Hi, university robotics labs keep asking us for a floor robot that can slide sideways, drive forward and turn all at once, so that students can work on navigation instead of building hardware. I'd like us to make a three-wheel omnidirectional base, about 300 a year. It should carry 50 kg of whatever a lab puts on top, at a walking pace of 0.9 m/s in any direction, on smooth indoor floors with the odd 5° door ramp. It has to turn on the spot inside a 700 mm circle, stay under 200 mm tall without its load so it fits under the lab benches' lower shelves, and weigh no more than 16 kg so that one person can lift it.

Some things are fixed because our software and chargers depend on them. The computer is a Jetson Nano (100 x 80 mm, holes 86 x 58). The depth camera is 165 x 40 x 30 mm and the lidar is 79 mm across and 39 tall; both need a clear view forward. The battery is our 22.2 V, 5 Ah lithium pack, 124 x 71 x 42 mm, good for 40 A. One charge should last 3.5 hours of class, with the base driving about a third of the time, and it must charge without taking the pack out. There must be a stop button that cuts the drives but leaves the computer running.

On money: aim for 900 euros a base in parts and labour, not counting computer, camera and lidar, and keep tooling under 15,000 euros in total. How it's made and who makes it is up to you. Labs will want to repair it themselves, so ordinary hand tools please.

**Design reasoning**

**What 50 kg asks of three wheels**

1. **Wheel load.** I plan for a 15 kg base, so 65 kg rolls. On a level floor, with the payload centred 21 mm behind the base's middle, a rear wheel takes the most: 0.357 × 490 N + 15 × 9.81 / 3 = 224 N. I use 225 N.

2. **Push.** The ramp takes 638 N × sin 5° = 56 N, rolling drag (assumed 3 %) 19 N, and 0.5 m/s² of acceleration 32 N: 107 N together. In the worst direction one wheel gives two thirds of it, 71 N. At a 63.5 mm radius that is 4.5 N m.

**Wheels that roll both ways without shaking the camera**

3. **Diameter 127 mm.** A 60 mm motor on the axle's line, with 10 mm above and below it for leads, needs 80 mm between the decks, which puts the lower deck's underside at 19.5 mm and its screw heads at 16.7 mm. Midway between two wheels, a 5° ramp crest takes 251 × tan 2.5° = 11 mm. A 100 mm wheel would leave 3 mm under the heads and run aground.

4. **Two rows of eleven rollers.** One row covers only half the rim, so the wheel would drop 63.5 × (1 − cos 8.2°) = 0.65 mm eleven times a turn. A second row, half a pitch round, fills the gaps. Both rows use the same laser-cut plate, one turned over. A 3 mm pin through the spacer lets them go together only in that stagger.

5. **Rollers.** Natural rubber is moulded on a brass bush that turns in grease on a hardened 3 mm pin. One roller can carry the whole wheel load: 112.5 N × 6.65 mm / 2.65 mm³ = 282 MPa in the pin, which hardened steel bears. Moulded nylon caps and seats trap the pins, with one M3 screw per pair, so a lab can change a roller.

**Three drives that fit the circle and the shelf**

6. **In line along each radius.** Encoder, motor, gearhead, coupling, bearing block and wheel follow one another, from 24 mm off the centre to the wheel's middle at 290 mm. The base then sweeps 629 mm. Folding the motor above the wheel shaft with a belt would narrow it, but add at least 46 mm of height and take the lidar's top from 190 to about 235 mm.

7. **Ratio 17.94.** A bought 100 W brushed motor gives 0.34 N m. At 90 % efficiency, 4.5 N m needs at least 14.7 : 1. For 0.9 m/s the wheel needs 135 rpm; the motor turns about 2,870 rpm on 22.2 V, so 21 : 1 is the most. Two equal planetary stages of 4.235 fall between. A single stage with a 17-tooth sun would need a ring of 288 teeth, 202 mm across at module 0.7. Equal stages share one ring and one planet, so one set-up makes 5,400 planets a year.

8. **A separate bearing block.** With the wheel straight on the gearhead's shaft, the outer 6901 bearing would carry 225 × 55.7 / 6 = 2.1 kN, above its static rating of about 1.5 kN. Two 6201 bearings in their own block, 18.9 mm apart, bring that to 225 × 72 / 18.9 = 0.86 kN against about 3 kN. A jaw coupling joins the shafts, and two dowels in each foot line them up.

| Each drive | Needs | Has |
|---|---|---|
| Motor and gearhead | 4.5 N m | 5.5 rated, 11 peak |
| Coupling | 11 N m peak | 12 rated, 24 peak |
| Wheel shaft at the hub's keyway | 74 MPa bending, about 170 with the notch | quenched 42CrMo4, about 400 MPa in rotary bending |
| Second sun's teeth | about 1,050 MPa contact at 11 N m, load factor 1.5 | case-hardened 16MnCr5, about 1,400 MPa |

**Decks that hold the load and the wiring**

9. **Two 4 mm aluminium decks on six posts.** Taken as a round plate on the posts' 220 mm radius, the top deck sags about 3 mm under 490 N in its middle; the windows and the gaps between the posts add to that. A 3 mm plate would sag nearly 7 mm, into the 10 mm over the motors where leads run. Steel of equal stiffness adds about 3.3 kg and breaks the 16 kg limit.

10. **Flat plates, no castings.** The tooling budget rules out a cast chassis at 300 a year. Laser-cut plates, sawn profile and milled blocks need none. Moulds go only where a base takes 66 copies: rollers, caps and seats.

**Sight lines and the pack**

11. **Lidar on 40 mm pillars.** Its beam runs 70 mm above the deck, over the battery box, which is 55 mm tall with its plate. The beam's lower edge is at 64 mm; on 30 mm pillars it would be at 54 mm, and the camera, whose rear edge rises to 56 mm when tilted, would cover it. The camera tilts on two 0.3 N m friction hinges; its weight needs less than 0.1 N m.

12. **Battery box as load table.** The pack lies behind the lidar under a folded aluminium box whose lid takes the payload through a 5 mm aluminium plate. Under a dent lies a lithium pack: taken as a strip 120 mm wide between the side walls, the 2 mm lid alone would sag 490 × 155³ / (48 × 70,000 × 80) = 6.8 mm under one small foot, and there are 6 mm over the pack. The plate sags 0.4 mm. Six spare holes in the top deck take posts for a third deck.

**Power and stopping**

13. Each motor is limited to 12 A, so three motors and the controls draw at most 38 A from the 40 A pack. A 30 A slow fuse lets such peaks pass. The stop button drops a relay that feeds only the drivers, and lays their rail on a 1 ohm resistor that slows the motors. The computer keeps its own supply. A deck socket charges the pack through a diode and fuse.

14. Boards stand on pillars in the bays between the motors. Most leads run on the lower deck or close under the upper one, with three clips on each. Only the camera's lead crosses a moving joint, with a loop for the tilt. Rubber lines the hole under the lidar, and the front of the centre hole, where the pack's leads pass.

**Making it**

- Decks: 6061, laser cut; threads tapped and the lower deck's dowel holes reamed afterwards.
- Posts: slotted 20 x 20 profile, sawn, tapped at both ends.
- Motor plates and bearing blocks: milled 6061; one bore takes both wheel bearings.
- Gearhead nose and adapter, wheel hub and spacer: turned 6061, registers and bores in one chucking where they must agree.
- Shafts and planet carriers: turned from heat-treated 42CrMo4; shaft seats ground.
- Ring gear: turned, then broached, so its teeth run straight through.
- Suns and planets: 16MnCr5, hobbed and case hardened; the hob needs room to run out.
- Wheel plates: S355, laser cut, nickel plated. Bearing retainers, thrust plates, camera, lidar and lid plates: laser cut.
- Caps and seats: injection-moulded PA6-GF30 with 1° of draft.
- Rollers: natural rubber moulded round turned brass bushes.
- Bearing sleeves: turned stainless 303. Battery foam: die cut. Circuit boards: FR4.
- Battery box: one 5052 blank, cut, folded and powder coated.
- Bought: motors, encoders, couplings, bearings, bushes, pins, keys, hinges, switches, connectors and screws.

**Putting it together**

1. Build the rollers with grease and pins, then the rows, then each wheel on its hub.
2. Build each gearhead from the nose, add the motor, and screw it to its plate.
3. Press the bearings on each wheel shaft, with the loose sleeve between them.
4. Mount the boards on the lower deck. Set each gearmotor and block on its dowels and screw it down, slide the shaft in, fit the retainer and clamp the coupling.
5. Plug in the lower leads. Fit the finished top deck, screw it from below, and plug its five leads through the open sides.
6. Screw the plate to the box's lid from inside, then add pack and box. Slide the wheels on last and tighten two set screws each.

For service, a wheel comes off by its set screws; the shaft's end has an M4 thread for a puller. Rollers are regreased at the bush ends.

**Check against the brief**

- 50 kg payload: with the load centred, even on one small foot, the lid with its plate, drive, shafts and bearings meet it; over a rear corner of the lid it puts 0.575 × 490 N + 49 N = 331 N on one wheel, so the roller pin sees 415 MPa, the shaft's notch 250 MPa and the bearing 1.3 kN, which they bear too; the bending of both decks and the load that the foam pad passes on to the pack are to be tested.
- 0.9 m/s in any direction: met at 22.2 V and rated torque, about 160 rpm or 1.06 m/s; a nearly empty pack is to be tested.
- 5° ramp: met for torque. Unloaded clearance is 16.7 mm against 11 mm, or 325 × sin 60° × tan 2.5° = 12 mm if brakes push the wheels out by 35 mm; how far the lower deck bends under 50 kg is to be tested. Holding still on the ramp is missed: there is no holding brake, so a stopped base can creep down. Each motor needs a spring-closed brake that closes once the resistor has slowed the wheels, lest a tall load tip, and holds well over 56 N × 2/3 × 0.0635 m / 17.94 = 0.13 N m without current; it must fit the 35 mm still free on each radius, and costs weight and run time. Its type, place, leads and current are still to be worked out.
- 700 mm circle: met, 629 mm; 699 mm if the brakes take all 35 mm on each radius.
- 200 mm height: met, 190 mm.
- 16 kg: design mass 15 kg, of which 0.4 kg is allowed for leads, to be confirmed on the scales. That leaves 1 kg for brakes and distance sensors.
- Given computer, camera, lidar and pack: they fit, and the lidar's view forward is clear. The level camera's is clear only down to about 8° below the horizontal, where the front wheel's top, 11 mm lower and 77 mm ahead of the lenses, comes into the picture. If its field reaches lower, its mount must carry it out over the wheel. Tilted about 40° down, the camera's rear edge rises to 56 mm above the deck, 8 mm below the lower edge of the lidar's beam; whether the camera's lead stays below it at full tilt is to be checked. A tall load on the lid hides part of the lidar's view to the rear. Nearly any load does, so safe reversing is missed: the base would reverse blind. Distance sensors must watch the rear, and the sides that a wide load hides, from under the load; their number and places, and a reach that follows from the stopping distance, are still to be worked out.
- 3.5 hours: to be tested. 111 Wh / 3.5 h allows 32 W on average, of which computer and sensors take 14 W. At rated current in all three motors the pack lasts about a quarter of an hour.
- Charging in place, and a stop that leaves the computer on: planned in the circuit but not shown yet: the power board's relays, fuses, diode and brake resistor are not modelled, and must be chosen, drawn and tried out first.
- Hand tools: met; hexagon keys and spanners do the routine work. New bearings and gears need a press, so shafts and gearmotors must be offered as ready-built spares.
- 900 euros and 15,000 euros of tooling: not costed. Untooled plates, shared gears and moulds for only the most numerous parts serve them; prices for parts, labour, moulds, broach and dies must be in before release.
- Other weak spots: beyond the bearings' own seals nothing keeps water out, and the pack's plug and the top deck's five leads must be pulled before that deck lifts off.

**To do next**

1. Look up how low the camera's field reaches, and move its mount if need be. Bring brakes, distance sensors and the power board's relays, fuses, diode and brake resistor into the model that follows, which has none of them yet.
2. Test all of these, the decks and the lid's plate under 50 kg, the camera's lead at full tilt, and speed and run time down to a nearly empty pack; all of these hold up release.
3. Add up weight, cost, sweep, run time and the pack's peak current again.

design.py (build123d, millimetres) builds the pieces and their assembly, and ends with product, the parts list, where each made piece names the folder of its shop programs. Its other words: bodies: what moves as one, the first standing still; joins: how the copies of a body hold; joints: a tree, each at 0 in the pose drawn; stops: copies that meet at the end of a range; couples: gears, screws, belts and cables; rolls: how it runs on the floor; cables: drawn only; order: each copy with the way it comes from, and how far; show: about six seconds of the product at work; along: threaded on before the wire is fixed; carries: the load of its use; yearly: how many are made in a year; spec: the ratings, loads, sizes and flows of such a product; drives: what moves each axis; tools: tool points with their payload. Part 1 of 3:

FILE: design.py
"""Three-wheel omnidirectional robot base: two decks, three geared drives at 120 degrees, double-row omni wheels, depth camera and lidar."""

from functools import cache
from math import acos, cos, degrees, pi, radians, sin, sqrt, tan

from build123d import *


# ---- Frame. A "station" is a distance from the robot's centre, along a wheel's axis.
WHEEL_D = 127
AXLE_Z = WHEEL_D / 2
DECK_T, DECK_GAP = 4, 80
DECK_STATION, DECK_EDGE, DECK_CORNER = 247, 152, 10  # the short edges: their station, length and corner radius
EDGE_BREAK = 0.3  # the chamfer on a deck's laser-cut edges and dowel holes, on both faces
FLOOR_Z = AXLE_Z - DECK_GAP / 2  # top of the bottom deck
ROOF_Z = FLOOR_Z + DECK_GAP + DECK_T  # top of the top deck
POST, POST_STATION, POST_SPAN, POST_THREAD = 20, 210, 133, 15  # 20 x 20 profile, slot 6
POST_CORNER, POST_SLOT, POST_LIP, POST_ROOM, POST_CORE, POST_WEB = 1.5, 6, 1.8, 11, 8, 1.8
OPTION_STATIONS = (160, 190, 190)  # holes for the posts of a third deck, at each wheel; the front pair stands behind the camera
STRAP_SLOT, STRAP_AT = (94, 4), (137, 5)  # in a side bay
SPARE_HOLES = [(111, -124), (134, -82), (95, -56), (108, -7)]  # on both sides of both decks
TOP_SPARE_HOLES = {  # by diameter, on both sides of the top deck: for other switches, lidars, cameras and boards
    19: [(186, 13)], 8: [(0, -209)], 5.5: [(50, -76)],
    3.4: [(168, 65), (167, -28), (106, -46), (71, -106), (48, 168), (12.5, 183), (0, 183), (0, -77), (19, -90), (35, -91), (35, -125), (48, -125), (50, -149),
          (35, -154), (20, -163), (28, -171), (20, -175), (0, -171)]}
CENTRE_HOLE = 40
WINDOW, WINDOW_Y = (75, 68), 122  # over the control board
PLUG_WINDOW, PLUG_WINDOW_AT = (31, 15), (62, 102)  # for the leads of a payload
CABLE_HOLE, GROMMET_BORE, GROMMET_LIP, STRIP_ARC = 22, 19, 1.5, 200
FLOOR_CLIPS = [(142, 30, -30), (60, 9, 10), (-95, 100, 56)]  # x, y and the heading of the leads
ROOF_CLIPS = [(-60, -125, 0), (0, 31, 78), (47, 0, 100)]
BUTTON_HOLE, STOP_AT, POWER_AT = 19.4, (-100, 155), (100, 155)
JACK_HOLE, JACK_AT = 12.4, (155, -75)

# ---- Metric screws
PITCH = {2.5: 0.45, 3: 0.5, 4: 0.7, 5: 0.8}
CLEAR = {2.5: 2.9, 3: 3.4, 4: 4.5, 5: 5.5}
SUNK = 2.24  # ISO 10642 head, in diameters
LEAD = 0.5  # lead-in chamfer
SLIP = 0.04  # off a spigot's diameter
PLUG_GRIP = 0.04  # a plug is this much wider than its socket
PIN_GRIP = 0.02  # a pressed pin or bush is this much wider than its hole

# ---- Omni wheel
WHEEL_STATION, ROW_GAP = 290, 20
WHEEL_TURN, ROW_TURN = (131, 56, 61), -60  # how the keys of the front, right and left wheel stand, and the rows on their hub
ROLLERS, ROLLER_D, ROLLER_L, ROLLER_EDGE = 11, 19, 18, 0.6
ROLLER_R = (WHEEL_D - ROLLER_D) / 2
HALF_PITCH = 180 / ROLLERS
BUSH_D, BUSH_BORE, BUSH_L = 6, 3.1, 19.4  # its ends stand out of the rubber, and run on the caps
PIN_D, PIN_L, PIN_SEAT = 3, 26, 3.1
POCKET, POCKET_FLOOR, TOOTH_TOP, TOOTH_PLAY = 20, 43.8, 51.3, 0.05  # the gap for a roller; floor and tooth are measured along the roller's radius
PLATE_T, PLATE_BORE, POCKET_CORNER = 2.5, 35, 2
WINDOW_IN, WINDOW_OUT, WINDOW_ARC, WINDOW_CORNER = 29, 36, 36, 2
WHEEL_SCREWS, WHEEL_PCD = 6, 47
CAP_T, CAP_IN, CAP_OUT, CAP_EDGE, CAP_DRAFT = PLATE_T / 2 + 3.5, 45.5, 60, 1.8, 1
CAP_SCREW_R, CAP_HOLE, CAP_HEAD_D, CAP_HEAD_DEPTH = 49.6, 3.4, 6.1, 1.9
CAP_NUT_AF, CAP_NUT_DEPTH, CAP_CORE_R, CAP_CORE_D, CAP_CORE_DEPTH = 5.42, 2, 56.2, 3.4, 2.5  # the pocket grips its nut
SPACER_D, SPACER_BORE, SPIGOT_D, SPIGOT_L = 56, 33, PLATE_BORE - 0.3, PLATE_T - 0.5  # the spigots end short, so that the screws clamp the plates
SPACER_L = ROW_GAP - PLATE_T
ROW_PIN, ROW_PIN_AT, ROW_PIN_SEAT = (3, 20), (0, WHEEL_PCD / 2), (3.2, 1.5)  # through the spacer into the plates' backs, it clocks the rows
HUB_D, HUB_T, HUB_BOSS_D, HUB_L, HUB_PILOT = 58, 8, 28, 23, 3
HUB_FACE = WHEEL_STATION - ROW_GAP / 2 - PLATE_T / 2
HUB_STATION = HUB_FACE - HUB_L
HUB_SET_AT = 8

# ---- Wheel shaft in its bearing block; 4 x 4 keys to DIN 6885, circlips to DIN 471 and DIN 472
SHAFT_D, KEY, KEY_DEPTH, KEYWAY_TO = 12, 4, 2.5, 7.8
SEAT_D, END_D = SHAFT_D + 0.01, SHAFT_D - 0.02  # ground to m5 under a bearing, and to f6 in a hub
SHORT_KEY, LONG_KEY, KEY_BACK = 12, 22, 1.5
CLIP_T, CLIP_GROOVE_D, CLIP_GROOVE = 1, 11.5, 1.1
BLOCK_STATION, BLOCK_T, BLOCK_W, BLOCK_CUT = 221, 24, 60, 9
BLOCK_LIP, BLOCK_LIP_D, BLOCK_FEET, BLOCK_THREAD = 2, 27, (44, 12), 14
BOSS_D, BLOCK_L = 50, 31  # a boss carries the outboard bearing out toward the wheel
MAIN_BEARING = (12, 32, 10, 18.4)  # 6201: bore, outside, width, inner ring
END_FLOAT, SLEEVE_D, SLEEVE_BORE = 0.1, 17, 12.2  # the pair of bearings floats between lip and retainer
SLEEVE_L = BLOCK_L - BLOCK_LIP - 2 * MAIN_BEARING[2] - END_FLOAT
RETAINER_T, RETAINER_PCD, RETAINER_THREAD = 2, 41, 8
COLLAR_D, SHAFT_RECESS, SHAFT_THREAD = 16, 1.5, 8
COUPLING_STATION, COUPLING_D, COUPLING_L, COUPLING_HUB, JAW_PLAY = 179, 35, 40, 14, 1
CLAMP_SLIT, CLAMP_WEB, CLAMP_SEAT, CLAMP_OFFSET = 1, 6, 5, 11.5  # of a coupling hub
SHAFT_STATION = COUPLING_STATION + COUPLING_L - COUPLING_HUB
SHAFT_L = HUB_FACE + HUB_PILOT - SHAFT_RECESS - SHAFT_STATION
MOUNT_STATION, MOUNT_T, MOUNT_W, MOUNT_TOP, MOUNT_CUT = 170, 8, 70, 35, 5
MOUNT_FOOT_PITCH, MOUNT_THREAD = 25, 10
DOWEL, DOWEL_PITCH, DOWEL_DEPTH, DOWEL_HOLE = (4, 12), 28, 8.5, 4.05  # two in each foot line up motor plate and block on the deck

# ---- Two-stage planetary gearhead, 17.94 : 1
GEAR_D, NOSE_L, RING_L, ADAPTER_L = 60, 11, 28, 6
NOSE_STATION = MOUNT_STATION - NOSE_L
RING_STATION = NOSE_STATION - RING_L
MOTOR_STATION = RING_STATION - ADAPTER_L
MODULE, SUN_TEETH, PLANET_TEETH, PLANETS, GEAR_W, BACKLASH = 0.7, 17, 19, 3, 7, 0.06
RING_TEETH = SUN_TEETH + 2 * PLANET_TEETH
STAGE = 1 + RING_TEETH / SUN_TEETH
ORBIT = MODULE * (SUN_TEETH + PLANET_TEETH) / 2
RING_BORE, REGISTER_D, REGISTER_L, THRUST_T, THRUST_BORE = 37.4, 45, 2, 0.5, 16
TIE_PCD, TIE_HEAD_D, TIE_HEAD_DEPTH = 52, 6, 4
FACE_PCD, FACE_THREAD, PILOT_D, PILOT_L, NOSE_LIP, NOSE_LIP_D, NOSE_ROOM = 46, 7.5, 32, 7, 1.5, 20, 37
NOSE_BEARING = (12, 24, 6, 15.8)  # 6901
RING_CLIP_T, RING_CLIP_GROOVE_D = 1.2, 25.2
CARRIER_D, CARRIER_T, END_PLAY, PLANET_PIN = 35, 5, 0.2, 5
GEAR_BUSH_D, GEAR_BUSH_BORE = 7, 5.05  # in each planet, and round the second sun's journal
SUN_SEAT, SUN_GRIP, JOURNAL_D, JOURNAL_L, OUTPUT_COLLAR_D = 9, 0.03, 5, 5, 15
PINION_W, PINION_HUB_D, PINION_HUB_L, CROSS_PIN, CROSS_PIN_AT = 6.5, 10, 6, 2, 3
STAGE_1 = RING_STATION + REGISTER_L + THRUST_T + END_PLAY
CARRIER_STATION = STAGE_1 + GEAR_W + END_PLAY
STAGE_2 = CARRIER_STATION + CARRIER_T + END_PLAY
OUTPUT_STATION = STAGE_2 + GEAR_W + END_PLAY
OUTPUT_L = COUPLING_STATION + COUPLING_HUB - OUTPUT_STATION
LIP_STATION = MOUNT_STATION + PILOT_L - NOSE_LIP
SEAT_STATION = LIP_STATION - 2 * NOSE_BEARING[2]
PINION_STATION = STAGE_1 - PINION_HUB_L

# ---- Motor and encoder
MOTOR_D, MOTOR_L, MOTOR_PILOT, MOTOR_PCD, MOTOR_SHAFT, MOTOR_TIP, MOTOR_LEADS = 60, 85, 22, 34, 6, 15, 77
MOTOR_CLOCK = (0, 180, 0)  # which way the leads leave each motor
ENCODER_D, ENCODER_L = 42, 16

# ---- Sensors
CAMERA, CAMERA_FRONT, CAMERA_Z = (165, 40, 30), -227, 138
LENSES, LENS_D = (-37.5, 12.5, 37.5), 13.5
HINGE_Y, HINGE_H, HINGE_W, HINGE_L, HINGE_LEAF, HINGE_SPAN = -219, 12.5, 22, 26, 3.2, 50
HINGE_HOLES, HINGE_HOLE_Y = 12, 19
CAMERA_PLATE, CAMERA_SCREWS, CAMERA_THREAD = (76, 34, 3), 16, 8.5
LIDAR_Y, LIDAR_D, LIDAR_H, LIDAR_BASE = -127, 79, 39, 12
LIDAR_PILLAR, LIDAR_PILLARS, LIDAR_PCD, LIDAR_PLATE_D, LIDAR_PLATE_T = 40, 40, 60, 76, 3
LIDAR_Z = ROOF_Z + LIDAR_PILLAR + LIDAR_PLATE_T

# ---- Battery
BOX, BOX_Y, BOX_T, BOX_BEND = (157, 128, 50), 21, 2, 2  # the lid carries the payload
BOX_FOOT, BOX_SCREWS = 15, (175, 90)
LID_PLATE_T, LID_SCREWS = 5, (138, 100)  # the screws stand beside the pack
PACK, PACK_Y, PACK_SOCKET_X = (124, 71, 42), 42, -40
CRADLE_T, CRADLE_WALL, PAD = 10, 6, (100, 50, 9)

# ---- Boards
VOLTS, MOTOR_AMPS, PEAK_AMPS, CONTROL_AMPS = 22.2, 6, 12, 2
BOARD_T, BOARD_CORNER, BOARD_HOLE, PILLAR, TALL_PILLAR = 1.6, 3, 3.2, 10, 20
RIGHT_BAY, LEFT_BAY = Rot(0, 0, -30), Rot(0, 0, 30)  # x is square to that side's long edge
DRIVER, DRIVER_HOLES, DRIVER_AT = (55, 58), (46, 49), (133, 44.5)
TERMINAL_X, TERMINAL_PITCH, TERMINAL_REACH = 21, 6.35, 13
DRIVER_HEADER_X = -21
BRIDGE, BRIDGE_X, BRIDGE_PITCH = (9.2, 10, 4.4), 4.8, 11.6  # the bodies of four half bridges in TO-263
DRIVER_SINK, SINK_FINS = (16, 46, 11), 12
CONTROL, CONTROL_HOLES, CONTROL_AT = (85, 85), (78, 78), (-12, 110.5)
ENCODER_SOCKETS = [(-37, 22 - 14 * i) for i in range(4)]
RIBBON_HEADERS, LINK_AT, INLET_AT, OUTLET_AT = [(22, 36), (22, 25.5)], (43.5, 10), (25, -36), (37.5, -11)
DISPLAY_AT, BLUETOOTH_AT = (-28, 3), (38, 26)
USB_SET_BACK, VH_PITCH, XH_PITCH, LEAD_HOLE = 13.2, 3.96, 2.5, 1.8
POWER, POWER_HOLES, POWER_BOARD_AT = (88, 72), (80, 64), (80, 148)
MAIN_SOCKETS, MAIN_PITCH, MAIN_PIN_HOLE = [(-26, -29), (-6, -29), (14, -29)], 7.2, 4.5  # XT60, for the pack and two drivers
SUPPLY_AT, CHARGE_AT, STOP_SOCKET_AT, SWITCH_SOCKET_AT = (-16, 21), (-33, 21), (-22, 31), (26, 31)
MAIN_RELAY_AT, MOTOR_RELAY_AT, MAIN_FUSE_AT, CONTROL_FUSE_AT = (-23, -3), (8.5, -6), (-25, -17.5), (-15.5, 10.5)
COMPUTER, COMPUTER_AT, COMPUTER_PILLAR = (100, 80), (-183, 15.5), 6  # placed by its front left corner
COMPUTER_HOLES = [(x, y) for x in (4, 90) for y in (17, 75)]  # Jetson Nano, 86 x 58
COMPUTER_USB, COMPUTER_JACK, USB_PORTS = (44, 62), 6.5, (4, 12)
COOLER, COOLER_SLOTS, FAN_D, FAN_HUB, FAN_DEPTH, FAN_BLADES = (59, 40, 20), 9, 34, 20, 8, 9
WIFI_CARD, WIFI_AT, ANTENNA_AT = (30, 22, 2.4), (62, 52), (-118, 176)  # M.2 2230 under the module

LOW, HIGH = (Align.CENTER, Align.CENTER, Align.MIN), (Align.CENTER, Align.CENTER, Align.MAX)
SIDES = (-1, 1)


# ---------------------------------------------------------------- Sketches and features used more than once

def polar(radius, angle):
    return radius * cos(radians(angle)), radius * sin(radians(angle))


def turned(point, angle):
    return tuple(Vector(*point).rotate(Axis.Z, angle))[:2]


def circle_of(diameter, count, start=0):
    return [polar(diameter / 2, start + 360 * i / count) for i in range(count)]


def corners(size, centre=(0, 0)):
    return [(centre[0] + i * size[0] / 2, centre[1] + j * size[1] / 2) for i in SIDES for j in SIDES]


def at_wheels(points):
    """Points given as (across, station), at each of the three wheels."""
    return [turned((across, -station), 120 * k) for k in range(3) for across, station in points]


def chamfered(section):
    """A section's corners (diameter, z) or (diameter, z, chamfer), as points (radius, z)."""
    spots, points = [Vector(c[0] / 2, c[1]) for c in section], []
    for i, corner in enumerate(section):
        ways = [(spots[j % len(spots)] - spots[i]).normalized() * corner[2] for j in (i - 1, i + 1)] if len(corner) > 2 else [Vector()]
        points += [tuple(spots[i] + way)[:2] for way in ways]
    return points


def half_section(section):
    with BuildSketch(Plane.XZ) as sketch:
        with BuildLine():
            Polyline(*chamfered(section), close=True)
        make_face()
    return sketch.sketch


def hole(diameter, depth):
    Cylinder(diameter / 2, depth, align=HIGH, mode=Mode.SUBTRACT)


def tap_drill(size, depth):
    """Diameter and depth of the drilled hole under a thread."""
    return size - PITCH[size], depth + 2 * PITCH[size]


def tapped_hole(size, depth):
    hole(size, depth)
    hole(*tap_drill(size, depth))


def sunk_hole(size, depth):
    hole(CLEAR[size], depth)
    Cone(CLEAR[size] / 2, SUNK * size / 2, (SUNK * size - CLEAR[size]) / 2, align=HIGH, mode=Mode.SUBTRACT)


def key_seat(length, z):
    with BuildSketch(Plane.YZ.offset(SHAFT_D / 2 - KEY_DEPTH)) as sketch:
        with Locations((0, z)):
            SlotOverall(length, KEY, rotation=90)
    return sketch.sketch


def keyed_bore():
    with BuildSketch() as sketch:
        Circle(SHAFT_D / 2)
        Rectangle(KEYWAY_TO, KEY, align=(Align.MIN, Align.CENTER))
    return sketch.sketch


def flank(teeth, radius, backlash):
    """Half the angle that a 20 degree involute tooth spans at a radius."""
    pitch, pressure = MODULE * teeth / 2, radians(20)
    there = acos(min(1, pitch * cos(pressure) / radius))
    return degrees((pi * MODULE / 2 - backlash) / (2 * pitch) + tan(pressure) - pressure - tan(there) + there)


def gear_outline(teeth, root=None, tip=None, backlash=BACKLASH):
    """A spur gear with one tooth on +x."""
    pitch = MODULE * teeth / 2
    root, tip = root or pitch - 1.25 * MODULE, tip or pitch + MODULE
    foot = max(root, pitch * cos(radians(20)))
    with BuildSketch() as sketch:
        with BuildLine():
            for middle in (360 * i / teeth for i in range(teeth)):
                spot = lambda radius, side: polar(radius, middle + side * flank(teeth, radius, backlash))
                for side in SIDES:
                    ThreePointArc(spot(foot, side), spot((foot + tip) / 2, side), spot(tip, side))
                    if foot > root:
                        Line(spot(root, side), spot(foot, side))
                ThreePointArc(spot(tip, -1), polar(tip, middle), spot(tip, 1))
                ThreePointArc(spot(root, 1), polar(root, middle + 180 / teeth), turned(spot(root, -1), 360 / teeth))
        make_face()
    return sketch.sketch


# ---------------------------------------------------------------- Frame

def on_both_sides(points):
    return sorted({(s * x, y) for x, y in points for s in SIDES})


def in_bay(bay, points):
    return [tuple((bay * Pos(*p)).position)[:2] for p in points]


POST_HOLES = at_wheels([(s * POST_SPAN / 2, POST_STATION) for s in SIDES])
BLOCK_HOLES = at_wheels(corners(BLOCK_FEET, (0, BLOCK_STATION + BLOCK_T / 2)))
MOUNT_HOLES = at_wheels([(i * MOUNT_FOOT_PITCH, MOUNT_STATION + MOUNT_T / 2) for i in (-1, 0, 1)])
FOOT_STATIONS = (MOUNT_STATION + MOUNT_T / 2, BLOCK_STATION + BLOCK_T / 2)
DOWEL_HOLES = at_wheels([(s * DOWEL_PITCH / 2, station) for station in FOOT_STATIONS for s in SIDES])
OPTION_HOLES = [turned((s * POST_SPAN / 2, -station), 120 * k) for k, station in enumerate(OPTION_STATIONS) for s in SIDES]
DRIVER_PILLARS = in_bay(RIGHT_BAY, corners(DRIVER_HOLES, DRIVER_AT))
BOARD_PILLARS = DRIVER_PILLARS + corners(CONTROL_HOLES, CONTROL_AT) + corners(POWER_HOLES, POWER_BOARD_AT)
COMPUTER_PILLARS = in_bay(LEFT_BAY * Pos(*COMPUTER_AT), COMPUTER_HOLES)
HINGE_SCREWS, LEAF_SCREWS = ([(i * HINGE_SPAN / 2 + j * HINGE_HOLES / 2, HINGE_Y + s * HINGE_HOLE_Y) for i in SIDES for j in SIDES] for s in SIDES)
LIDAR_FEET = corners((LIDAR_PILLARS, LIDAR_PILLARS), (0, LIDAR_Y))
BOX_HOLES = corners(BOX_SCREWS, (0, BOX_Y))
BOTTOM_TAPS = {3: BOARD_PILLARS, 2.5: COMPUTER_PILLARS}
TOP_TAPS = {3: BOX_HOLES + HINGE_SCREWS}


def deck_blank():
    """The hexagon with the slots and holes that both decks have."""
    with BuildSketch() as sketch:
        Polygon(*at_wheels([(s * DECK_EDGE / 2, DECK_STATION) for s in SIDES]), align=None)
        fillet(sketch.vertices(), DECK_CORNER)
        with Locations(RIGHT_BAY * Pos(*STRAP_AT), LEFT_BAY * Pos(-STRAP_AT[0], STRAP_AT[1])):
            SlotOverall(*STRAP_SLOT, rotation=90, mode=Mode.SUBTRACT)
        with Locations(*POST_HOLES):
            Circle(CLEAR[5] / 2, mode=Mode.SUBTRACT)
        with Locations(*on_both_sides(SPARE_HOLES)):
            Circle(CLEAR[3] / 2, mode=Mode.SUBTRACT)
    return sketch.sketch


@cache
def make_bottom_deck():
    with BuildPart() as deck:
        extrude(deck_blank(), DECK_T)
        with Locations(*BLOCK_HOLES):
            Hole(CLEAR[5] / 2)
        with Locations(*MOUNT_HOLES):
            Hole(CLEAR[4] / 2)
        with Locations(*DOWEL_HOLES):
            Hole(DOWEL_HOLE / 2)
        with Locations(*on_both_sides([JACK_AT])):
            Hole(CLEAR[3] / 2)
        for size, spots in BOTTOM_TAPS.items():
            with Locations(*spots):
                Hole(size / 2)
    return deck.part


@cache
def make_top_deck():
    with BuildPart() as deck:
        extrude(deck_blank(), DECK_T)
        with BuildSketch():
            Circle(CENTRE_HOLE / 2)
            with Locations((0, WINDOW_Y)):
                RectangleRounded(*WINDOW, 3)
            with Locations(PLUG_WINDOW_AT):
                RectangleRounded(*PLUG_WINDOW, 2)
            with Locations((0, LIDAR_Y)):
                Circle(CABLE_HOLE / 2)
            with Locations(STOP_AT, POWER_AT):
                Circle(BUTTON_HOLE / 2)
            with Locations(*on_both_sides([JACK_AT])):
                Circle(JACK_HOLE / 2)
            with Locations(*OPTION_HOLES):
                Circle(CLEAR[5] / 2)
            with Locations(*LIDAR_FEET, *on_both_sides(DRIVER_PILLARS)):
                Circle(CLEAR[3] / 2)
            for diameter, spots in TOP_SPARE_HOLES.items():
                with Locations(*on_both_sides(spots)):
                    Circle(diameter / 2)
        extrude(amount=DECK_T, mode=Mode.SUBTRACT)
        for size, spots in TOP_TAPS.items():
            with Locations(*spots):
                Hole(size / 2)
    return deck.part


def post_section():
    web = POST_WEB / sqrt(2)
    slot = [(POST / 2, POST_SLOT / 2), (POST / 2 - POST_LIP, POST_SLOT / 2), (POST / 2 - POST_LIP, POST_ROOM / 2),
            (POST_ROOM / 2 + web, POST_ROOM / 2), (POST_CORE / 2, POST_CORE / 2 - web)]
    with BuildSketch() as sketch:
        RectangleRounded(POST, POST, POST_CORNER)
        with PolarLocations(0, 4):
            Polygon(*slot, *[(x, -y) for x, y in reversed(slot)], align=None, mode=Mode.SUBTRACT)
        Circle((5 - PITCH[5]) / 2, mode=Mode.SUBTRACT)
    return sketch.sketch


@cache
def make_post():
    with BuildPart() as post:
        extrude(post_section(), DECK_GAP)
        with Locations(Pos(Z=DECK_GAP), Rot(180, 0, 0)):
            hole(5, POST_THREAD)
    return post.part


def upright(width, top, cut):
    """The outline of a plate that stands on the bottom deck, about the wheel's axis."""
    with BuildSketch() as sketch:
        with Locations((0, -DECK_GAP / 2)):
            Rectangle(width, DECK_GAP / 2 + top, align=(Align.CENTER, Align.MIN))
        chamfer(sketch.vertices().group_by(Axis.Y)[-1], cut)
    return sketch.sketch


def from_below(x, z):
    return Pos(x, -DECK_GAP / 2, z) * Rot(90, 0, 0)


@cache
def make_motor_plate():
    with BuildPart() as plate:
        extrude(upright(MOUNT_W, MOUNT_TOP, MOUNT_CUT), MOUNT_T)
        Hole(PILOT_D / 2)
        chamfer(plate.edges().filter_by(GeomType.CIRCLE).sort_by(Axis.Z)[0], LEAD)
        with Locations(*circle_of(FACE_PCD, 4, 45)):
            Hole(CLEAR[4] / 2)
        with Locations(*[from_below(i * MOUNT_FOOT_PITCH, MOUNT_T / 2) for i in (-1, 0, 1)]):
            tapped_hole(4, MOUNT_THREAD)
        with Locations(*[from_below(s * DOWEL_PITCH / 2, MOUNT_T / 2) for s in SIDES]):
            hole(DOWEL[0] - PIN_GRIP, DOWEL_DEPTH)
    return plate.part


@cache
def make_bearing_block():
    with BuildPart() as block:
        extrude(upright(BLOCK_W, BLOCK_W / 2, BLOCK_CUT), BLOCK_T)
        Cylinder(BOSS_D / 2, BLOCK_L, align=LOW)
        with Locations((0, 0, BLOCK_L)):
            CounterBoreHole(BLOCK_LIP_D / 2, MAIN_BEARING[1] / 2, BLOCK_L - BLOCK_LIP)
        chamfer(block.edges().group_by(Axis.Z)[-1].sort_by(SortBy.RADIUS)[0], LEAD)
        with Locations(*[(x, y, BLOCK_L) for x, y in circle_of(RETAINER_PCD, 4, 45)]):
            tapped_hole(3, RETAINER_THREAD)
        with Locations(*[from_below(x, z) for x, z in corners(BLOCK_FEET, (0, BLOCK_T / 2))]):
            tapped_hole(5, BLOCK_THREAD)
        with Locations(*[from_below(s * DOWEL_PITCH / 2, BLOCK_T / 2) for s in SIDES]):
            hole(DOWEL[0] - PIN_GRIP, DOWEL_DEPTH)
    return block.part


BEARING_SPACER_SECTION = [(SLEEVE_BORE, 0), (SLEEVE_D, 0, 0.3), (SLEEVE_D, SLEEVE_L, 0.3), (SLEEVE_BORE, SLEEVE_L)]


@cache
def make_bearing_spacer():  # a sleeve between the inner rings
    with BuildPart() as spacer:
        revolve(half_section(BEARING_SPACER_SECTION), Axis.Z)
    return spacer.part


@cache
def make_bearing_retainer():
    with BuildPart() as retainer:
        with BuildSketch():
            Circle(BOSS_D / 2)
            Circle(BLOCK_LIP_D / 2, mode=Mode.SUBTRACT)
            with PolarLocations(RETAINER_PCD / 2, 4, 45):
                Circle(CLEAR[3] / 2, mode=Mode.SUBTRACT)
        extrude(amount=RETAINER_T)
    return retainer.part


# ---------------------------------------------------------------- Wheel

SHAFT_COLLAR = (BLOCK_STATION + BLOCK_L - END_FLOAT - SHAFT_STATION, HUB_STATION - SHAFT_STATION)
SHAFT_GROOVE = BLOCK_STATION + BLOCK_LIP - CLIP_GROOVE - SHAFT_STATION
SHAFT_KEYS = [(SHORT_KEY, KEY_BACK + SHORT_KEY / 2), (LONG_KEY, SHAFT_L - KEY_BACK - LONG_KEY / 2)]  # length, middle


def wheel_shaft_section(seat=SEAT_D, end=END_D):
    """The coupling's end steps up to the bearing seat in the circlip's groove."""
    step = SHAFT_GROOVE + CLIP_GROOVE / 2
    return [(0, 0), (end, 0, LEAD), (end, step), (seat, step), (seat, SHAFT_COLLAR[0]), (COLLAR_D, SHAFT_COLLAR[0], 0.3),
            (COLLAR_D, SHAFT_COLLAR[1], 0.3), (end, SHAFT_COLLAR[1]), (end, SHAFT_L, LEAD), (0, SHAFT_L)]


def groove(inside, outside, z, width):
    return half_section([(inside, z), (outside, z), (outside, z + width), (inside, z + width)])


@cache
def make_wheel_shaft():
    with BuildPart() as shaft:
        revolve(half_section(wheel_shaft_section()), Axis.Z)
        revolve(groove(CLIP_GROOVE_D, COLLAR_D, SHAFT_GROOVE, CLIP_GROOVE), Axis.Z, mode=Mode.SUBTRACT)
        for length, middle in SHAFT_KEYS:
            extrude(key_seat(length, middle), KEY, mode=Mode.SUBTRACT)
        with Locations((0, 0, SHAFT_L)):
            tapped_hole(4, SHAFT_THREAD)  # for a puller
    return shaft.part


HUB_SECTION = [(SHAFT_D, 0, LEAD), (HUB_BOSS_D, 0, LEAD), (HUB_BOSS_D, HUB_L - HUB_T), (HUB_D, HUB_L - HUB_T, LEAD), (HUB_D, HUB_L, LEAD),
               (SPACER_BORE - SLIP, HUB_L), (SPACER_BORE - SLIP, HUB_L + HUB_PILOT, LEAD), (SHAFT_D, HUB_L + HUB_PILOT, LEAD)]


def from_side(angle, radius, z):
    return Rot(0, 0, angle) * Pos(radius, 0, z) * Rot(0, 90, 0)


@cache
def make_wheel_hub():
    with BuildPart() as hub:
        revolve(half_section(HUB_SECTION), Axis.Z)
        extrude(keyed_bore(), HUB_L + HUB_PILOT, mode=Mode.SUBTRACT)
        with PolarLocations(WHEEL_PCD / 2, WHEEL_SCREWS):
            Hole(4 / 2)
        with Locations(*[from_side(a, HUB_BOSS_D / 2, HUB_SET_AT) for a in (0, 90)]):
            hole(5, HUB_BOSS_D / 2)
    return hub.part


WHEEL_SPACER_SECTION = [(SPACER_BORE, -SPIGOT_L, 0.3), (SPIGOT_D, -SPIGOT_L, 0.3), (SPIGOT_D, 0), (SPACER_D, 0, LEAD), (SPACER_D, SPACER_L, LEAD),
                        (SPIGOT_D, SPACER_L), (SPIGOT_D, SPACER_L + SPIGOT_L, 0.3), (SPACER_BORE, SPACER_L + SPIGOT_L, 0.3)]


@cache
def make_wheel_spacer():
    with BuildPart() as spacer:
        revolve(half_section(WHEEL_SPACER_SECTION), Axis.Z)
        with PolarLocations(WHEEL_PCD / 2, WHEEL_SCREWS):
            Hole(CLEAR[4] / 2)
        with Locations(ROW_PIN_AT):
            Hole((ROW_PIN[0] - PIN_GRIP) / 2)
    return spacer.part


@cache
def make_wheel_plate():
    """The inner plate is the outer one turned over about the row pin, which staggers the rows by half a pitch."""
    with BuildSketch() as window:
        Circle(WINDOW_OUT)
        Circle(WINDOW_IN, mode=Mode.SUBTRACT)
        Polygon((0, 0), *[polar(WHEEL_D, s * WINDOW_ARC / 2) for s in SIDES], align=None, mode=Mode.INTERSECT)
        fillet(window.vertices(), WINDOW_CORNER)
    with BuildPart() as plate:
        with BuildSketch():
            RegularPolygon(TOOTH_TOP, ROLLERS, major_radius=False, rotation=HALF_PITCH)
            with PolarLocations(POCKET_FLOOR + ROLLER_D / 2, ROLLERS):
                RectangleRounded(ROLLER_D, POCKET, POCKET_CORNER, mode=Mode.SUBTRACT)
            Circle(PLATE_BORE / 2, mode=Mode.SUBTRACT)
            with PolarLocations(0, WHEEL_SCREWS, 180 / WHEEL_SCREWS):
                add(window.sketch, mode=Mode.SUBTRACT)
            with PolarLocations(WHEEL_PCD / 2, WHEEL_SCREWS):
                Circle(CLEAR[4] / 2, mode=Mode.SUBTRACT)
            with PolarLocations(CAP_SCREW_R, ROLLERS, HALF_PITCH):
                Circle(CAP_HOLE / 2, mode=Mode.SUBTRACT)
        extrude(amount=PLATE_T / 2, both=True)
        with Locations(Pos(*ROW_PIN_AT, -PLATE_T / 2) * Rot(180, 0, 0)):
            hole(*ROW_PIN_SEAT)
    return plate.part


def pin_seats():
    with BuildPart() as seats:
        with Locations(*[Rot(0, 0, s * HALF_PITCH) * Pos(X=ROLLER_R) * Rot(90, 0, 0) for s in SIDES]):
            Cylinder(PIN_SEAT / 2, PIN_L + 0.3)
    return seats.part


def cap_blank():
    """The wedge between two rollers, about the wheel's axis: it lies on a tooth and takes half of two pin ends."""
    side = lambda radius, s: turned((sqrt(radius ** 2 - POCKET ** 2 / 4), -s * POCKET / 2), s * HALF_PITCH)
    with BuildPart() as cap:
        with BuildSketch():
            with BuildLine():
                Polyline(side(CAP_OUT, 1), side(CAP_IN, 1), side(CAP_IN, -1), side(CAP_OUT, -1))
                ThreePointArc(side(CAP_OUT, -1), (CAP_OUT, 0), side(CAP_OUT, 1))
            make_face()
        extrude(amount=CAP_T, taper=CAP_DRAFT)
        fillet(cap.edges().group_by(Axis.Z)[-1].sort_by(Axis.X)[-1], CAP_EDGE)
        with BuildSketch():
            RegularPolygon(TOOTH_TOP + TOOTH_PLAY, ROLLERS, major_radius=False)
        extrude(amount=PLATE_T / 2, mode=Mode.SUBTRACT)
        add(pin_seats(), mode=Mode.SUBTRACT)
        with Locations((CAP_SCREW_R, 0)):
            Hole(CAP_HOLE / 2)
        with Locations((CAP_CORE_R, 0)):
            Cylinder(CAP_CORE_D / 2, CAP_CORE_DEPTH, align=LOW, mode=Mode.SUBTRACT)
    return cap.part


@cache
def make_roller_cap():
    with BuildPart() as cap:
        add(cap_blank())
        with Locations((CAP_SCREW_R, 0, CAP_T)):
            hole(CAP_HEAD_D, CAP_HEAD_DEPTH)
    return cap.part


@cache
def make_roller_seat():
    with BuildPart() as seat:
        add(cap_blank())
        with BuildSketch(Plane.XY.offset(CAP_T)):
            with Locations((CAP_SCREW_R, 0)):
                RegularPolygon(CAP_NUT_AF / 2, 6, major_radius=False)
        extrude(amount=-CAP_NUT_DEPTH, mode=Mode.SUBTRACT)
    return seat.part


@cache
def make_roller():
    """Crowned to the wheel's circle."""
    end = sqrt(WHEEL_D ** 2 - ROLLER_L ** 2) / 2 - ROLLER_R
    with BuildPart() as roller:
        with BuildSketch(Plane.XZ) as section:
            with BuildLine():
                Polyline((end, -ROLLER_L / 2), (BUSH_D / 2, -ROLLER_L / 2), (BUSH_D / 2, ROLLER_L / 2), (end, ROLLER_L / 2))
                ThreePointArc((end, ROLLER_L / 2), (ROLLER_D / 2, 0), (end, -ROLLER_L / 2))
            make_face()
            fillet(section.vertices().group_by(Axis.X)[-1], ROLLER_EDGE)
        revolve(axis=Axis.Z)
    return roller.part


BUSH_SECTION = [(BUSH_BORE, -BUSH_L / 2), (BUSH_D, -BUSH_L / 2), (BUSH_D, BUSH_L / 2), (BUSH_BORE, BUSH_L / 2)]


@cache
def make_roller_bush():
    with BuildPart() as bush:
        revolve(half_section(BUSH_SECTION), Axis.Z)
    return bush.part


# ---------------------------------------------------------------- Gearhead

NOSE_GROOVE = (SEAT_STATION - NOSE_STATION - RING_CLIP_T - 0.1, RING_CLIP_T + 0.1)  # start, width
NOSE_SECTION = [(NOSE_ROOM, -REGISTER_L), (REGISTER_D - SLIP, -REGISTER_L, LEAD), (REGISTER_D - SLIP, 0), (GEAR_D, 0, LEAD), (GEAR_D, NOSE_L, LEAD),
                (PILOT_D - SLIP, NOSE_L), (PILOT_D - SLIP, NOSE_L + PILOT_L, LEAD), (NOSE_LIP_D, NOSE_L + PILOT_L), (NOSE_LIP_D, LIP_STATION - NOSE_STATION),
                (NOSE_BEARING[1], LIP_STATION - NOSE_STATION), (NOSE_BEARING[1], 0.5, LEAD), (NOSE_ROOM, 0.5)]


@cache
def make_gearhead_nose():
    with BuildPart() as nose:
        revolve(half_section(NOSE_SECTION), Axis.Z)
        revolve(groove(NOSE_LIP_D, RING_CLIP_GROOVE_D, *NOSE_GROOVE), Axis.Z, mode=Mode.SUBTRACT)
        with Locations((0, 0, NOSE_L)):
            with PolarLocations(TIE_PCD / 2, 4):
                CounterBoreHole(CLEAR[3] / 2, TIE_HEAD_D / 2, TIE_HEAD_DEPTH)
            with PolarLocations(FACE_PCD / 2, 4, 45):
                tapped_hole(4, FACE_THREAD)
    return nose.part


RECESS = REGISTER_L + THRUST_T
RING_ROOT = MODULE * (RING_TEETH / 2 + 1.25)
RING_SECTION = [(REGISTER_D, 0, 0.3), (GEAR_D, 0, LEAD), (GEAR_D, RING_L, LEAD), (REGISTER_D, RING_L, 0.3), (REGISTER_D, RING_L - RECESS),
                (RING_BORE, RING_L - RECESS), (RING_BORE, RECESS), (REGISTER_D, RECESS)]


@cache
def make_ring_gear():
    with BuildPart() as ring:
        revolve(half_section(RING_SECTION), Axis.Z)
        extrude(gear_outline(RING_TEETH, RING_BORE / 2 - 0.1, RING_ROOT, -BACKLASH), RING_L, dir=(0, 0, 1), mode=Mode.SUBTRACT)
        with PolarLocations(TIE_PCD / 2, 4):
            Hole(CLEAR[3] / 2)
    return ring.part


ADAPTER_SECTION = [(MOTOR_PILOT, 0, LEAD), (GEAR_D, 0, LEAD), (GEAR_D, ADAPTER_L, LEAD), (REGISTER_D - SLIP, ADAPTER_L),
                   (REGISTER_D - SLIP, ADAPTER_L + REGISTER_L, 0.3), (MOTOR_PILOT, ADAPTER_L + REGISTER_L)]


@cache
def make_motor_adapter():
    with BuildPart() as adapter:
        revolve(half_section(ADAPTER_SECTION), Axis.Z)
        with PolarLocations(TIE_PCD / 2, 4):
            Hole(3 / 2)
        with Locations(*[(x, y, ADAPTER_L + REGISTER_L) for x, y in circle_of(MOTOR_PCD, 4, 45)]):
            sunk_hole(4, ADAPTER_L + REGISTER_L)
    return adapter.part


@cache
def make_thrust_plate():
    with BuildPart() as plate:
        with BuildSketch():
            Circle(REGISTER_D / 2 - 0.15)
            Circle(THRUST_BORE / 2, mode=Mode.SUBTRACT)
        extrude(amount=THRUST_T)
    return plate.part


@cache
def make_motor_pinion():
    with BuildPart() as pinion:
        Cylinder(PINION_HUB_D / 2, PINION_HUB_L, align=LOW)
        extrude(Plane.XY.offset(PINION_HUB_L) * gear_outline(SUN_TEETH), PINION_W, dir=(0, 0, 1))
        Hole(MOTOR_SHAFT / 2)
        with Locations(from_side(0, 0, CROSS_PIN_AT)):
            Hole((CROSS_PIN - PIN_GRIP) / 2)
    return pinion.part


@cache
def make_planet():
    with BuildPart() as planet:
        extrude(gear_outline(PLANET_TEETH), GEAR_W, dir=(0, 0, 1))
        Hole(GEAR_BUSH_D / 2)
    return planet.part


CARRIER_SECTION = [(SUN_SEAT, 0), (CARRIER_D, 0, 0.3), (CARRIER_D, CARRIER_T, 0.3), (SUN_SEAT, CARRIER_T, 0.3)]


@cache
def make_planet_carrier():
    with BuildPart() as carrier:
        revolve(half_section(CARRIER_SECTION), Axis.Z)
        with PolarLocations(ORBIT, PLANETS):
            Hole((PLANET_PIN - PIN_GRIP) / 2)
    return carrier.part


SUN_TOP = CARRIER_T + END_PLAY + GEAR_W


@cache
def make_sun_gear():
    """Its ground shank is pressed into the carrier, and its journal runs in the output shaft's bush."""
    with BuildPart() as sun:
        revolve(half_section([(0, 0), (SUN_SEAT + SUN_GRIP, 0, LEAD), (SUN_SEAT + SUN_GRIP, CARRIER_T), (0, CARRIER_T)]), Axis.Z)
        extrude(Plane.XY.offset(CARRIER_T) * gear_outline(SUN_TEETH), SUN_TOP - CARRIER_T, dir=(0, 0, 1))
        revolve(half_section([(0, SUN_TOP), (JOURNAL_D - SLIP, SUN_TOP), (JOURNAL_D - SLIP, SUN_TOP + JOURNAL_L, LEAD), (0, SUN_TOP + JOURNAL_L)]), Axis.Z)
    return sun.part


OUTPUT_KEY = (SHORT_KEY, OUTPUT_L - KEY_BACK - SHORT_KEY / 2)
OUTPUT_SEAT = (SEAT_STATION - OUTPUT_STATION, LIP_STATION - OUTPUT_STATION)  # from the collar to the circlip's groove


def output_section(seat=SEAT_D, end=END_D):
    step = OUTPUT_SEAT[1] + CLIP_GROOVE / 2
    return [(0, 0), (CARRIER_D, 0, 0.3), (CARRIER_D, CARRIER_T, 0.3), (OUTPUT_COLLAR_D, CARRIER_T), (OUTPUT_COLLAR_D, OUTPUT_SEAT[0]),
            (seat, OUTPUT_SEAT[0]), (seat, step), (end, step), (end, OUTPUT_L, LEAD), (0, OUTPUT_L)]


@cache
def make_output_shaft():
    with BuildPart() as shaft:
        revolve(half_section(output_section()), Axis.Z)
        revolve(groove(CLIP_GROOVE_D, COLLAR_D, OUTPUT_SEAT[1], CLIP_GROOVE), Axis.Z, mode=Mode.SUBTRACT)
        extrude(key_seat(*OUTPUT_KEY), KEY, mode=Mode.SUBTRACT)
        with PolarLocations(ORBIT, PLANETS):
            Hole((PLANET_PIN - PIN_GRIP) / 2)
        with Locations(Rot(180, 0, 0)):
            hole(GEAR_BUSH_D, GEAR_W)
    return shaft.part


# ---------------------------------------------------------------- Sensor mounts and battery box

@cache
def make_camera_plate():
    width, depth, thickness = CAMERA_PLATE
    with BuildPart() as plate:
        with BuildSketch():
            RectangleRounded(width, depth, 3)
            with GridLocations(CAMERA_SCREWS, 0, 2, 1):
                Circle(CLEAR[3] / 2, mode=Mode.SUBTRACT)
        extrude(amount=thickness)
        with Locations(*[(x, y - CAMERA_Y, thickness) for x, y in LEAF_SCREWS]):
            sunk_hole(3, thickness)
    return plate.part


CAMERA_Y = CAMERA_FRONT + CAMERA[1] / 2
LIDAR_SCREWS = circle_of(LIDAR_PCD, 4)


@cache
def make_lidar_plate():
    with BuildPart() as plate:
        with BuildSketch():
            Circle(LIDAR_PLATE_D / 2)
            Circle(CABLE_HOLE / 2, mode=Mode.SUBTRACT)
            with Locations(*LIDAR_SCREWS):
                Circle(CLEAR[3] / 2, mode=Mode.SUBTRACT)
        extrude(amount=LIDAR_PLATE_T)
        with GridLocations(LIDAR_PILLARS, LIDAR_PILLARS, 2, 2):
            Hole(3 / 2)
    return plate.part


BOX_BOTTOM = 0.5  # the front and rear wall end this far above the deck
BOX_FLAT = (BOX[0] - 2 * (BOX_BEND + BOX_T), BOX[1] - 2 * (BOX_BEND + BOX_T))  # the lid between its bends


@cache
def make_battery_box():
    width, depth, height = BOX
    outer = BOX_BEND + BOX_T
    with BuildSketch(Plane.XZ) as hat:
        with BuildLine():
            FilletPolyline((0, height), (width / 2, height), (width / 2, height / 2), radius=outer)
            FilletPolyline((width / 2, height / 2), (width / 2, BOX_T), (width / 2 + BOX_FOOT, BOX_T), radius=BOX_BEND)
            Line((width / 2 + BOX_FOOT, BOX_T), (width / 2 + BOX_FOOT, 0))
            FilletPolyline((width / 2 + BOX_FOOT, 0), (width / 2 - BOX_T, 0), (width / 2 - BOX_T, height / 2), radius=outer)
            FilletPolyline((width / 2 - BOX_T, height / 2), (width / 2 - BOX_T, height - BOX_T), (0, height - BOX_T), radius=BOX_BEND)
            mirror(about=Plane.YZ)
        make_face()
    with BuildSketch(Plane.YZ) as channel:
        with BuildLine():
            FilletPolyline((0, height), (depth / 2, height), (depth / 2, BOX_BOTTOM), radius=outer)
            Line((depth / 2, BOX_BOTTOM), (depth / 2 - BOX_T, BOX_BOTTOM))
            FilletPolyline((depth / 2 - BOX_T, BOX_BOTTOM), (depth / 2 - BOX_T, height - BOX_T), (0, height - BOX_T), radius=BOX_BEND)
            mirror(about=Plane.YZ)
        make_face()
    with BuildPart() as box:
        extrude(hat.sketch, BOX_FLAT[1] / 2, both=True)
        extrude(channel.sketch, BOX_FLAT[0] / 2, both=True)
        with GridLocations(*LID_SCREWS, 2, 2):
            Hole(CLEAR[3] / 2)
        with GridLocations(*BOX_SCREWS, 2, 2):
            Hole(CLEAR[3] / 2)
    return box.part


@cache
def make_lid_plate():
    """It stiffens the lid, so that a payload on one small foot stays off the pack."""
    with BuildPart() as plate:
        with BuildSketch():
            RectangleRounded(*BOX_FLAT, 5)
        extrude(amount=LID_PLATE_T)
        with GridLocations(*LID_SCREWS, 2, 2):
            Hole(3 / 2)
    return plate.part


@cache
def make_battery_cradle():
    width, depth = BOX[0] - 2 * BOX_T - 0.6, BOX[1] - 2 * BOX_T - 0.6
    with BuildPart() as cradle:
        with BuildSketch():
            RectangleRounded(width, depth, 4)
            with Locations((0, PACK_Y - BOX_Y)):
                RectangleRounded(PACK[0], PACK[1], 3, mode=Mode.SUBTRACT)
            with Locations((0, -BOX_Y)):
                RectangleRounded(CENTRE_HOLE + 2 * CRADLE_WALL, CENTRE_HOLE + 2 * CRADLE_WALL, 10, mode=Mode.SUBTRACT)
        extrude(amount=CRADLE_T)
    return cradle.part


@cache
def make_battery_pad():  # squeezed between pack and lid
    with BuildPart() as pad:
        with BuildSketch():
            RectangleRounded(PAD[0], PAD[1], 5)
        extrude(amount=PAD[2])
    return pad.part


# ---------------------------------------------------------------- Circuit boards, bare

def bare_board(size, holes, *leads):
    """leads: the holes of the heavy parts, as (diameter, places, grid at each place)."""
    with BuildPart() as board:
        with BuildSketch():
            RectangleRounded(*size, BOARD_CORNER)
            with GridLocations(*holes, 2, 2):
                Circle(BOARD_HOLE / 2, mode=Mode.SUBTRACT)
            for diameter, places, grid in leads:
                with Locations(*places), GridLocations(*grid):
                    Circle(diameter / 2, mode=Mode.SUBTRACT)
        extrude(amount=BOARD_T)
    return board.part


@cache
def make_driver_board():
    return bare_board(DRIVER, DRIVER_HOLES, (LEAD_HOLE, [(TERMINAL_X, 0)], (0, TERMINAL_PITCH, 1, 6)))


@cache
def make_control_board():
    return bare_board(CONTROL, CONTROL_HOLES, (1.7, [INLET_AT], (VH_PITCH, 0, 4, 1)), (1.7, [OUTLET_AT], (0, VH_PITCH, 1, 2)),
                      (2.3, [(LINK_AT[0] - USB_SET_BACK, LINK_AT[1])], (5.68, 13.14, 2, 2)))


@cache
def make_power_board():
    contacts = [(MOTOR_RELAY_AT[0] + x, MOTOR_RELAY_AT[1] + y) for x, y in ((8.9, -1.26), (-8.9, -3.8), (-8.9, -11.4))]
    return bare_board(POWER, POWER_HOLES, (MAIN_PIN_HOLE, MAIN_SOCKETS, (MAIN_PITCH, 0, 2, 1)), (1.7, [SUPPLY_AT], (VH_PITCH, 0, 4, 1)),
                      (1.7, [CHARGE_AT], (VH_PITCH, 0, 3, 1)), (LEAD_HOLE, [(MAIN_RELAY_AT[0], MAIN_RELAY_AT[1] - 6)], (27.6, 0, 2, 1)),
                      (1.6, contacts, (0, 0, 1, 1)), (2.4, [MAIN_FUSE_AT], (0, 0, 1, 1)), (LEAD_HOLE, [CONTROL_FUSE_AT], (9.92, 3.4, 2, 2)))


# ---------------------------------------------------------------- Standard parts

def shank(size, length):
    return half_section([(0, -length), (size, -length, 0.12 * size), (size, 0), (0, 0)])


def hexagon(across_flats, z):
    with BuildSketch(Plane.XY.offset(z)) as sketch:
        RegularPolygon(across_flats / 2, 6, major_radius=False)
    return sketch.sketch


@cache
def make_cap_screw(size, length):
    head, key = {2.5: (4.5, 2), 3: (5.5, 2.5), 4: (7, 3), 5: (8.5, 4)}[size]
    with BuildPart() as screw:
        revolve(shank(size, length), Axis.Z)
        revolve(half_section([(0, 0), (head, 0), (head, size, size / 10), (0, size)]), Axis.Z)
        extrude(hexagon(key, size), -0.55 * size, mode=Mode.SUBTRACT)
    return screw.part


@cache
def make_button_screw(size, length):
    radius, height, key = {4: (3.8, 2.2, 2.5), 5: (4.75, 2.75, 3)}[size]
    with BuildPart() as screw:
        revolve(shank(size, length), Axis.Z)
        with BuildSketch(Plane.XZ):
            with BuildLine():
                Polyline((0.42 * radius, height), (0, height), (0, 0), (radius, 0), (radius, 0.15 * height))
                ThreePointArc((radius, 0.15 * height), (0.75 * radius, 0.68 * height), (0.42 * radius, height))
            make_face()
        revolve(axis=Axis.Z)
        extrude(hexagon(key, height), -0.55 * height, mode=Mode.SUBTRACT)
    return screw.part


@cache
def make_sunk_screw(size, length):
    head = SUNK * size
    with BuildPart() as screw:
        revolve(shank(size, length), Axis.Z)
        Cone(size / 2, head / 2, (head - size) / 2, align=HIGH)
        extrude(hexagon({3: 2, 4: 2.5}[size], 0), -0.44 * size, mode=Mode.SUBTRACT)
    return screw.part


@cache
def make_set_screw(size, length):
    with BuildPart() as screw:
        revolve(shank(size, length), Axis.Z)
        extrude(hexagon(size / 2, 0), -0.39 * length, mode=Mode.SUBTRACT)
    return screw.part


@cache
def make_nut(size, across_flats, height):
    with BuildPart() as nut:
        extrude(hexagon(across_flats, 0), height)
        Hole(size / 2)
    return nut.part

@cache
def make_lock_nut():
    """M3, with a nylon ring in its collar."""
    with BuildPart() as nut:
        extrude(hexagon(5.5, 0), 2.4)
        revolve(half_section([(0, 2.4), (5.2, 2.4), (4.4, 4), (0, 4)]), Axis.Z)
        Hole(3 / 2)
    return nut.part


@cache
def make_ring(bore, outside, height):
    """A washer, or one ring of a bearing."""
    with BuildPart() as ring:
        Cylinder(outside / 2, height, align=LOW)
        Hole(bore / 2)
    return ring.part


@cache
def make_split_ring(bore, outside, height, gap):
    """A circlip or a spring washer."""
    with BuildPart() as ring:
        add(make_ring(bore, outside, height))
        Box(outside, gap, height, align=(Align.MIN, Align.CENTER, Align.MIN), mode=Mode.SUBTRACT)
    return ring.part


def make_inner_ring(bearing):
    return make_ring(bearing[0], bearing[3], bearing[2])


def make_outer_ring(bearing):
    return make_ring(bearing[3] + 0.6, bearing[1], bearing[2])


@cache
def make_dowel(diameter, length):
    with BuildPart() as pin:
        revolve(half_section([(0, 0), (diameter, 0, diameter / 10), (diameter, length, diameter / 10), (0, length)]), Axis.Z)
    return pin.part


@cache
def make_key(length):
    with BuildPart() as key:
        extrude(key_seat(length, 0), KEY)
    return key.part


STUD = 4


def pillar_thread(length):
    return min(7.5, length - 1.5)


@cache
def make_pillar(size, length, stud=STUD):
    """A hexagon pillar, with a stud below and a thread above."""
    with BuildPart() as pillar:
        extrude(hexagon(size + 2, 0), length)
        revolve(shank(size, stud), Axis.Z)
        with Locations((0, 0, length)):
            hole(size, pillar_thread(length))
    return pillar.part


# ---------------------------------------------------------------- Bought units of the drive

@cache
def make_motor_stator():
    """Can, end caps, two magnets and two brushes; the front face is z = 0."""
    with BuildPart() as stator:
        revolve(half_section([(8.06, -MOTOR_L), (MOTOR_D, -MOTOR_L, 1), (MOTOR_D, 0, LEAD), (MOTOR_PILOT - SLIP, 0), (MOTOR_PILOT - SLIP, 2, 0.3), (8.06, 2),
                              (8.06, -10), (MOTOR_D - 5, -10), (MOTOR_D - 5, 10 - MOTOR_L), (8.06, 10 - MOTOR_L)]), Axis.Z)
        with BuildSketch(Plane.XY.offset(-15)):
            Circle(MOTOR_D / 2 - 1)
            Circle(21.5, mode=Mode.SUBTRACT)
            Rectangle(MOTOR_D, 16, mode=Mode.SUBTRACT)
        extrude(amount=-40)
        with Locations((0, 0, -67)):
            with PolarLocations(19.3, 2):
                Box(18, 6, 8)
        with Locations((MOTOR_D / 2, 0, -MOTOR_LEADS)):
            Box(6, 14, 8)
        with PolarLocations(MOTOR_PCD / 2, 4, 45):
            hole(4, 8)
        with Locations(*[Pos(x, y, -MOTOR_L) * Rot(180, 0, 0) for x, y in circle_of(MOTOR_PCD, 2, 90)]):
            hole(3, 6)
    return stator.part


@cache
def make_motor_armature():
    """Shaft, slotted stack, winding heads and commutator."""
    tail, shaft = -MOTOR_L - 11, MOTOR_SHAFT - 0.02
    with BuildPart() as armature:
        revolve(half_section([(0, tail), (MOTOR_SHAFT, tail, 0.3), (MOTOR_SHAFT, -MOTOR_L), (8, -MOTOR_L), (8, 10.2 - MOTOR_L), (12, 10.2 - MOTOR_L), (12, -73),
                              (20, -73), (20, -61), (35, -61, 3), (35, -11, 3), (12, -11), (12, -10.2), (8, -10.2), (8, 2), (shaft, 2),
                              (shaft, MOTOR_TIP, 0.3), (0, MOTOR_TIP)]), Axis.Z)
        with BuildSketch(Plane.XY.offset(-17)):
            Circle(21)
            with PolarLocations(21, 12):
                Rectangle(6, 2.5, mode=Mode.SUBTRACT)
        extrude(amount=-36)
        with Locations(from_side(0, 0, PINION_STATION + CROSS_PIN_AT - MOTOR_STATION)):
            Hole(CROSS_PIN / 2)
    return armature.part


def socket(size, room):
    """An upright shrouded socket, with a keying slot in one wall."""
    with BuildPart() as shroud:
        Box(*size, align=LOW)
        with Locations((0, 0, size[2])):
            Box(*room, align=HIGH, mode=Mode.SUBTRACT)
            Box(room[0] / 4, size[1] / 2, room[2], align=(Align.CENTER, Align.MIN, Align.MAX), mode=Mode.SUBTRACT)
    return shroud.part


def plug(size, room, height):
    """The plug that sits in such a socket, with its key."""
    with BuildPart() as housing:
        with Locations((0, 0, size[2] - room[2])):
            Box(room[0] + PLUG_GRIP, room[1], height, align=LOW)
            Box(room[0] / 4 - 0.2, size[1] / 2, room[2], align=(Align.CENTER, Align.MIN, Align.MIN))
    return housing.part


# Outside and room of a socket, and the height of its plug: JST XH and VH by their ways, IDC 2 x 5, XT60
XH = {ways: ((XH_PITCH * ways + 2.4, 5.8, 7), (XH_PITCH * ways + 0.6, 4.2, 5.2), 8) for ways in (2, 3, 4)}
VH = {ways: ((VH_PITCH * ways, 8.5, 9), (VH_PITCH * ways - 1.6, 6.5, 6), 11) for ways in (2, 3, 4)}
IDC, XT60 = ((20.3, 8.9, 9), (17.8, 6.3, 6.5), 12), ((15.6, 8.2, 16), (13.6, 6.2, 7.5), 15.5)
ENCODER_SOCKET = Pos(-ENCODER_D / 2 + 1.5, 0, -MOTOR_L - ENCODER_L / 2) * Rot(0, -90, 0) * Rot(0, 0, 90)


@cache
def make_socket(kind):
    return socket(*kind[:2])


@cache
def make_plug(kind):
    return plug(*kind)


def plug_top(kind):
    return kind[0][2] - kind[1][2] + kind[2]


@cache
def make_main_plug():
    with BuildPart() as housing:
        add(make_plug(XT60))
        with Locations((0, 0, plug_top(XT60))):
            Box(*XT60[0][:2], plug_top(XT60) - XT60[0][2], align=HIGH)
    return housing.part


@cache
def make_encoder_housing():
    with BuildPart() as housing:
        revolve(half_section([(0, -MOTOR_L - ENCODER_L), (ENCODER_D, -MOTOR_L - ENCODER_L, 1), (ENCODER_D, -MOTOR_L), (27, -MOTOR_L), (27, -MOTOR_L - 13),
                              (0, -MOTOR_L - 13)]), Axis.Z)
        with Locations((-12, 0, -MOTOR_L - 11.5)):
            Box(6, 8, 4)  # reader
        with Locations(ENCODER_SOCKET):
            add(make_socket(XH[4]))
        with Locations(*[(x, y, -MOTOR_L) for x, y in circle_of(MOTOR_PCD, 2, 90)]):
            hole(CLEAR[3], ENCODER_L)
    return housing.part


DISC_Z, DISC_HUB_D = -MOTOR_L - 8.5, 12
DISC_SCREW = from_side(0, DISC_HUB_D / 2, DISC_Z + 4)


@cache
def make_encoder_disc():
    bore = MOTOR_SHAFT + 0.02
    with BuildPart() as disc:
        revolve(half_section([(bore, DISC_Z), (25, DISC_Z), (25, DISC_Z + 0.8), (DISC_HUB_D, DISC_Z + 0.8), (DISC_HUB_D, DISC_Z + 7), (bore, DISC_Z + 7, 0.3)]), Axis.Z)
        with Locations(DISC_SCREW):
            hole(3, DISC_HUB_D / 2)
    return disc.part


JAW_L = COUPLING_L - 2 * COUPLING_HUB
CLAMP_SCREW = Pos(CLAMP_SEAT, CLAMP_OFFSET, COUPLING_HUB / 2) * Rot(0, 90, 0)
